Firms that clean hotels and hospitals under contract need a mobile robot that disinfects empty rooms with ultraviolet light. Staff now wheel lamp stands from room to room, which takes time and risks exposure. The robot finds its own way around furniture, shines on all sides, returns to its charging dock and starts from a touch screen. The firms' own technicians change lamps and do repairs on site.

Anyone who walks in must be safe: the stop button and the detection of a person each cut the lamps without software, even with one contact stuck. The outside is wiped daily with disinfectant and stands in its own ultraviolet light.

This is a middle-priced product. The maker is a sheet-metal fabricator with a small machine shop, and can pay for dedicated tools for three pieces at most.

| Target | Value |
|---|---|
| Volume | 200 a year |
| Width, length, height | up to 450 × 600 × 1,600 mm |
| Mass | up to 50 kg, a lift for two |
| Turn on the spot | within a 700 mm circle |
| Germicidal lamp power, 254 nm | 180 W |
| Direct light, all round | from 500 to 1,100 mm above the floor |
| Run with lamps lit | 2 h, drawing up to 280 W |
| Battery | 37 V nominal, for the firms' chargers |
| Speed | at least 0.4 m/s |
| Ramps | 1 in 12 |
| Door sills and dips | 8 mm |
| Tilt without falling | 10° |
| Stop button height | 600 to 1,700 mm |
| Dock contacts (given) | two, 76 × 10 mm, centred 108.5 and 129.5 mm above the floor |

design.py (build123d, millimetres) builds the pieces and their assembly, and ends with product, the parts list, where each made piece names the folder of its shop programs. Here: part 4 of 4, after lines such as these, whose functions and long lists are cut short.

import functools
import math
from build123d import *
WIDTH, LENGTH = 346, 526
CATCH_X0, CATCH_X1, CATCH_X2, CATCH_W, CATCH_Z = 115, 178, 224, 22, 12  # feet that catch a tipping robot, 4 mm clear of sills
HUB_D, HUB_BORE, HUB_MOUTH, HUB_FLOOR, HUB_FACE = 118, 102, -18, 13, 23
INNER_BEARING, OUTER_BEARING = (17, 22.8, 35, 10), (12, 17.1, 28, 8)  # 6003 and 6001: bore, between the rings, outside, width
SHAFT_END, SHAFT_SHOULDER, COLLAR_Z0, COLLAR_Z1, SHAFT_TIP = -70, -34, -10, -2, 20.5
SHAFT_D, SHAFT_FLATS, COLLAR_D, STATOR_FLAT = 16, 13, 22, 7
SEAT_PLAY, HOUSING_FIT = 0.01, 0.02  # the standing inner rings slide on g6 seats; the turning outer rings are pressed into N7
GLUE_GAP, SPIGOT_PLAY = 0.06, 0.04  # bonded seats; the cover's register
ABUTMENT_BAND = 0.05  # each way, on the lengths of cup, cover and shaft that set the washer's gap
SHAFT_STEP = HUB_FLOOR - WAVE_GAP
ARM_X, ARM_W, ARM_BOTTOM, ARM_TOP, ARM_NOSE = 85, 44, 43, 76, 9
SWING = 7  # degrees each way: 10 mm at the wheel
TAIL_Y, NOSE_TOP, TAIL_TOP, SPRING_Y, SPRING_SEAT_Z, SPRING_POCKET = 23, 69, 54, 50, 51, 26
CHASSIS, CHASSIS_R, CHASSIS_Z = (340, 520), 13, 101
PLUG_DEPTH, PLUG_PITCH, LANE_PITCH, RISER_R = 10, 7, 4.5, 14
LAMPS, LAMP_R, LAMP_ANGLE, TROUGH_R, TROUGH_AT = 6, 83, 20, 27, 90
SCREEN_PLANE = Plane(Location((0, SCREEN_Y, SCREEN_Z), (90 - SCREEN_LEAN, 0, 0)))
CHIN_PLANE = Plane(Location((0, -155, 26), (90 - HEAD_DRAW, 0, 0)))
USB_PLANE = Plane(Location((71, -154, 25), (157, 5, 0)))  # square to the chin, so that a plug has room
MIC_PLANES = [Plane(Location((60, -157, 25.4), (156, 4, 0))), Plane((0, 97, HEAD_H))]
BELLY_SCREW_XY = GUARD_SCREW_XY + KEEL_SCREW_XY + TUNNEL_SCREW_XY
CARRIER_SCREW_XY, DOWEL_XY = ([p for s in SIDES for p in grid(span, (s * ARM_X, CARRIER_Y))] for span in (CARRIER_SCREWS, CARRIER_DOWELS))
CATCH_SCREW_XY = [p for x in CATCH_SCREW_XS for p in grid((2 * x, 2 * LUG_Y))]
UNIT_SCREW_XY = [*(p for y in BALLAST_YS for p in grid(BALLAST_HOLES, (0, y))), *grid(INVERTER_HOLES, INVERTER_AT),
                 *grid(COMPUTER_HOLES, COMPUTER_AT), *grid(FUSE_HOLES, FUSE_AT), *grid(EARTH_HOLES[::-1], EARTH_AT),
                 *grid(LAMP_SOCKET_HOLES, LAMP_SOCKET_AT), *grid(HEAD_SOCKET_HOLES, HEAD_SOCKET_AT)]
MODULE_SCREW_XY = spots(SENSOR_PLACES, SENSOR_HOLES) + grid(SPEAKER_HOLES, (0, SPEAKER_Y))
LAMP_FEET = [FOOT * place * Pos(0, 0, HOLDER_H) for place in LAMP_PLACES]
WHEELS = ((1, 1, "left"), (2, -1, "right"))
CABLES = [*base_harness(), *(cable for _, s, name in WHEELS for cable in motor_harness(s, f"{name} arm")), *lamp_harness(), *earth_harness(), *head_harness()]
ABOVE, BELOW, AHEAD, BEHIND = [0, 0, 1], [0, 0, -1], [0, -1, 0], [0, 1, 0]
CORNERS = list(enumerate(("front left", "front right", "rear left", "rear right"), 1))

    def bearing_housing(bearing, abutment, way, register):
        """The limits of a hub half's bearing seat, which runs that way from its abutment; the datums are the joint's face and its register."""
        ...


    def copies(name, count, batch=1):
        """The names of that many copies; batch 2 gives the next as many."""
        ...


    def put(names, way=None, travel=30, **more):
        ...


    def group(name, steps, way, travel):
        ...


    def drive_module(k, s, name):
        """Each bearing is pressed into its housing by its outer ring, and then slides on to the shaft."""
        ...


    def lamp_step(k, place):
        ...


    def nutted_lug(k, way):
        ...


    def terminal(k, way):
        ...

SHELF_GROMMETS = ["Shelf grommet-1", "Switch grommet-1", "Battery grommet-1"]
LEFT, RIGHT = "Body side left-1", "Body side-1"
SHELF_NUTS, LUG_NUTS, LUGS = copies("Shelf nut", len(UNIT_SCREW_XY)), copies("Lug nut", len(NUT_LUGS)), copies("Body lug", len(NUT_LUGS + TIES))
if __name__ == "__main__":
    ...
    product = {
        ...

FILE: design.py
        "springs": [{"copy": f"Wheel spring-{k}", "from": [f"{name} arm", [s * ARM_X, SPRING_Y, SPRING_SEAT_Z]], "to": ["frame", [s * ARM_X, SPRING_Y, CHASSIS_Z]]} for k, s, name in WHEELS],
        # Direct drive; 410 degrees a second is 0.5 m/s. A ramp of 5 degrees at 0.3 m/s2, the driver's limit, asks 2.1 N m a wheel.
        # It crosses sills forward. Braking is electrical: stopped or switched off, the driver shorts the windings.
        "drives": [{"joint": f"{name} drive", "by": [f"Stator-{k}", f"Magnet ring-{k}"], "rated": 3.5, "peak": 7, "speed": 410, "brake": False} for k, _, name in WHEELS],
        "rolls": {"along": AHEAD, "wheels": [*([f"{name} drive", f"Tyre-{k}"] for k, _, name in WHEELS), *([f"{name} roll", f"Caster wheel-{k}"] for k, name in CORNERS)]},
        # Rails
        #   37 V (42 full), 17 A at most: battery, 20 A fuse, first pole of the main switch, power board; 4 mm2 wire. No two of the board's plugs are alike.
        #   37 V drives, 8 A at peak torque: 10 A fuse, 16 A relays K1 and K4 in series, servo driver, one cable through each motor shaft to winding and Hall board.
        #   37 V lamps, 6 A (7.4 on a low battery): 10 A fuse, 16 A relays K2 and K5 in series, inverter. Its 230 V, 0.9 A feed three twin ballasts, and these the lamp plug.
        #   Earth: green wires bond inverter, chassis, body, rear wall and, by the lamp plug, deck, foot plate, column and head floor to the earth bar.
        #   42 V charge, 3 A: strips or jack, diode, second pole of the main switch, relay K3, 5 A fuse, battery. The diodes keep the strips dead off the dock.
        #   Behind the switch the charger feeds the converters too, so that K3 closes on a flat battery; switched off, it feeds nothing.
        #   12 V base, 1.7 of 3 A: computer, lidar, fan, coil of K3; 3.3 V from it: controller, sonar, beacon receiver.
        #   12 V head, 1.5 of 3 A: interface board, person sensors, stop loops and the coils that they feed.
        #   5 V by USB: depth camera from the computer; screen, router, ceiling camera, speaker, microphones and pilot light from the interface board.
        # Signals
        #   Two channels, without software: one contact of the stop switch (yellow) feeds the coil of K1 and, through one contact of each person sensor (grey), that of K2.
        #   The other contacts do the same for K4 and K5. A sensor opens both of its own on body heat, on a fault and without power.
        #   The controller reads both channels and both outputs, and before each run it closes each relay alone, to prove that the other is open.
        #   The start button is an input of the controller. The computer reaches the driver by CAN, the power board by a serial line, and lidar, router and interface board by Ethernet (blue).
        "cables": CABLES,
        # Service: the main fuse and the mast's two plugs lie behind the vent panel, which brings fan and filter out with it.
        # With the lamps out, the plugs drawn and six deck screws undone, deck and mast lift off as one (11 kg) and open the shelf.
        # The rear wall then comes off for dock carrier, battery and driver. Drives, casters and the sensor hatch come off from below.
        "order": [
            {"group": "weldment", "steps": [
                put("Slot floor-1"), put("Slot prow-1", ABOVE), put("Body nose-1", AHEAD), put("Body brow-1", ABOVE),
                put(LEFT, [1, 0, 0]), put(RIGHT, [-1, 0, 0]),
                *(step for k in range(6) for step in nutted_lug(k, BELOW)), put("Earth tab-1", [1, 0, 0])]},

            {"group": "rear wall", "steps": [
                put("Body rear-1"), *nutted_lug(6, AHEAD), *nutted_lug(7, AHEAD), put([*LUGS[8:], "Earth tab-2", *copies("Vent nut", 4)], AHEAD),
                put(["Rear window-1", "Switch well-1"], AHEAD), put("Main switch-1", AHEAD), put(["Panel nut-1", "Start button-1", "Charging jack-1"], BEHIND, 50),
                put(["Panel nut-2", "Jack nut-1"], AHEAD)]},
            put("Chassis-1"), put(copies("Chassis grommet", 2), ABOVE), *terminal(1, ABOVE), put(copies("Bump stop", 2), BELOW),
            *(put([f"Caster {part}-{k}" for part in ("plate", "fork", "wheel")], BELOW) for k, _ in CORNERS), put(copies("Caster screw", 16), BELOW),
            put(copies("Carrier dowel", len(DOWEL_XY)), BELOW), put(copies("Arm carrier", 2), BELOW), put(copies("Carrier screw", len(CARRIER_SCREW_XY)), BELOW, 70),
            *(step for wheel in WHEELS for step in drive_module(*wheel)),
            put(copies("Lower post", 4), ABOVE), put(copies("Post screw", 4), BELOW), put(copies("Post stud", 4), ABOVE),
            put([*copies("Wheel guard", 2), "Cable keel-1", "Air tunnel-1"], BELOW, 110), put(copies("Belly screw", len(BELLY_SCREW_XY)), BELOW),
            put(copies("Catch foot", 4), BELOW), put(copies("Catch screw", len(CATCH_SCREW_XY)), BELOW),
            put("Battery tray-1", ABOVE), put("Battery mat-1", ABOVE), put("Battery-1", ABOVE),
            *group("strap", [put("Battery strap-1"), put("Strap pad-1", BELOW, 90)], ABOVE, 90), put(copies("Strap screw", 2), ABOVE),
            put("Servo driver-1", ABOVE), put(copies("Driver screw", 4), ABOVE),
            *group("dock", [put("Dock carrier-1"), put(copies("Charging strip", 2), BEHIND), put(copies("Strip screw", 4), AHEAD), *terminal(4, AHEAD), *terminal(5, AHEAD),
                            put("Sonar-1", AHEAD), put(copies("Sonar screw", 2), AHEAD),
                            put("Beacon receiver-1", BEHIND), put(copies("Receiver screw", 2), AHEAD)], BEHIND, 50), put(copies("Dock screw", 2), ABOVE),
            *group("body", [put("@weldment"), put("Front window-1", BEHIND)], ABOVE, 220), put(copies("Body screw", 4), BELOW),
            *group("front sensors", [put("Sensor hatch-1"), put("Sensor stand-1", ABOVE), put("Lidar-1", ABOVE), put(copies("Lidar screw", 4), BELOW, 75),
                                     put("Depth camera-1", AHEAD), put(copies("Camera screw", 2), BEHIND, 70)], BELOW, 155), put(copies("Hatch screw", 4), BELOW),
            {"group": "electrics", "steps": [
                put("Shelf-1"), put(copies("Board standoff", 6) + SHELF_NUTS, BELOW), put(SHELF_GROMMETS, ABOVE), put("Power board-1", ABOVE), put(copies("Board screw", 6), ABOVE),
                put([*copies("Lamp ballast", 3), "Inverter-1", "Computer-1", "Fuse holder-1", "Earth bar-1", "Lamp socket-1", "Head socket-1"], ABOVE),
                put(copies("Unit screw", len(UNIT_SCREW_XY)), ABOVE)]},
            put("@electrics", path=[[0, 0, 17], [0, LENGTH, 0]]), put(copies("Upper post", 4), ABOVE),
            *group("support", [put("Deck support-1"), *(put(copies("Support nut", 3, k), [-s, 0, -1], 10) for k, s, _ in WHEELS)], ABOVE, 40), put(copies("Support screw", 4), ABOVE),
            put("@rear wall", BEHIND, 90), put(copies("Body screw", 2, 3), BELOW), put(copies("Tie screw", 2), ABOVE, 50),
            *group("mast", [
                put("Foot plate-1"), put("Terminal tab-6", BELOW), put("Foot earth screw-1", BELOW),
                *group("deck", [put("Deck-1"), put(["Earth tab-3", "Deck seal-1"], BELOW)], ABOVE, 30), put(["Foot grommet-1", "Lower conduit grommet-1"], BELOW),
                put("Foot gasket-1", ABOVE), put(copies("Foot washer", LAMPS), ABOVE), put(copies("Lamp holder", LAMPS), ABOVE), put(copies("Lower holder screw", 2 * LAMPS), BELOW),
                put("Column-1", ABOVE), put(copies("Column screw", LAMPS), BELOW), *terminal(2, ABOVE),
                *group("head floor", [put("Head floor-1"), put([*copies("Head standoff", 6), "Earth nut-1"], BELOW), put(["Head grommet-1", "Upper conduit grommet-1"], BELOW),
                                      *terminal(3, ABOVE), put(copies("Lamp holder", LAMPS, 2), BELOW), put(copies("Upper holder screw", 2 * LAMPS), ABOVE),
                                      put([*copies("Person sensor", 4), "Speaker-1"], ABOVE), put(copies("Module screw", len(MODULE_SCREW_XY)), ABOVE)], ABOVE, 30),
                put(copies("Column screw", LAMPS, 2), ABOVE), put("Conduit-1", ABOVE, 940),
                put(["Interface board-1", "Router-1"], ABOVE), put(copies("Interface screw", 4) + copies("Router screw", 2), ABOVE)], ABOVE, 40),
            *(put(copies(piece, 3, k), [s, 0, 1]) for k, s, _ in WHEELS for piece in ("Screw recess", "Deck screw")),
            *(put(name, path=[[0, 0, PLUG_DEPTH + 2], [x, 0, 0], [0, 80, 0]]) for name, x in (("Lamp plug-1", -20), ("Head plug-1", 14))),
            *(lamp_step(k, place) for k, place in enumerate(LAMP_FEET, 1)),
            *group("head", [put("Head front-1"), put("Head back-1", BEHIND), put(copies("Head insert", 4), BELOW),
                            put("Service socket-1", USB_PLANE.z_dir), *(put(f"Microphone-{k}", plane.z_dir) for k, plane in enumerate(MIC_PLANES, 1)),
                            put("Pilot light-1", CHIN_PLANE.z_dir), put("Screen-1", SCREEN_PLANE.z_dir), put("Antenna-1", BELOW),
                            put("Ceiling camera-1", ABOVE), put(copies("Roof screw", 2), BELOW), put("Turret-1", ABOVE), put(copies("Turret screw", 3), BELOW),
                            put("Turret window-1", ABOVE), put(["Stop switch-1", "Stop mushroom-1"], ABOVE, 45), put("Panel nut-3", BELOW, 40)], ABOVE, 70),
            put(copies("Head screw", 4), BELOW),
            *group("vent", [put("Vent panel-1"), put(copies("Duct bush", 2), AHEAD),
                            *group("duct", [put("Fan duct-1"), put(copies("Fan insert", 4), AHEAD), put("Fan-1", AHEAD), put(copies("Fan screw", 4), AHEAD),
                                            put("Dust filter-1", BEHIND)], AHEAD, 30), put(copies("Duct screw", 2), AHEAD)], BEHIND, 40),
            put(copies("Vent screw", 4), BEHIND),
        ],
        "show": [
            {"light": True, "seconds": 0.6},
            {"move": {"roll": 500, "rear left swivel": 180, "rear right swivel": -180}, "seconds": 2},
            {"move": {"roll": 600, "left suspension": SWING, "right suspension": SWING}, "seconds": 0.5},
            {"move": {"roll": 700, "left suspension": 0, "right suspension": 0}, "seconds": 0.5},
            {"move": {"roll": 0, "rear left swivel": 0, "rear right swivel": 0, "front left swivel": 180, "front right swivel": -180}, "seconds": 2.4},
        ],
        "tolerances": {
            "Hub cup": bearing_housing(OUTER_BEARING, HUB_FLOOR + OUTER_BEARING[3], -1, HUB_BORE),
            "Hub cover": bearing_housing(INNER_BEARING, COLLAR_Z0 - INNER_BEARING[3], 1, HUB_BORE - SPIGOT_PLAY),
            "Motor shaft": {"datums": [[COLLAR_D / 2 - 1, 0, COLLAR_Z0], [(INNER_BEARING[0] - SEAT_PLAY) / 2, 0, COLLAR_Z0 - 1]],
                            "features": [{"at": [SHAFT_D / 2 - 1, 0, SHAFT_STEP], "place": ABUTMENT_BAND}]},
        },
        "spec": {"size": [2 * CATCH_X2, LENGTH, 1447], "grams": 45000, "volts": 37, "watts": 280, "run_hours": 2},
    }
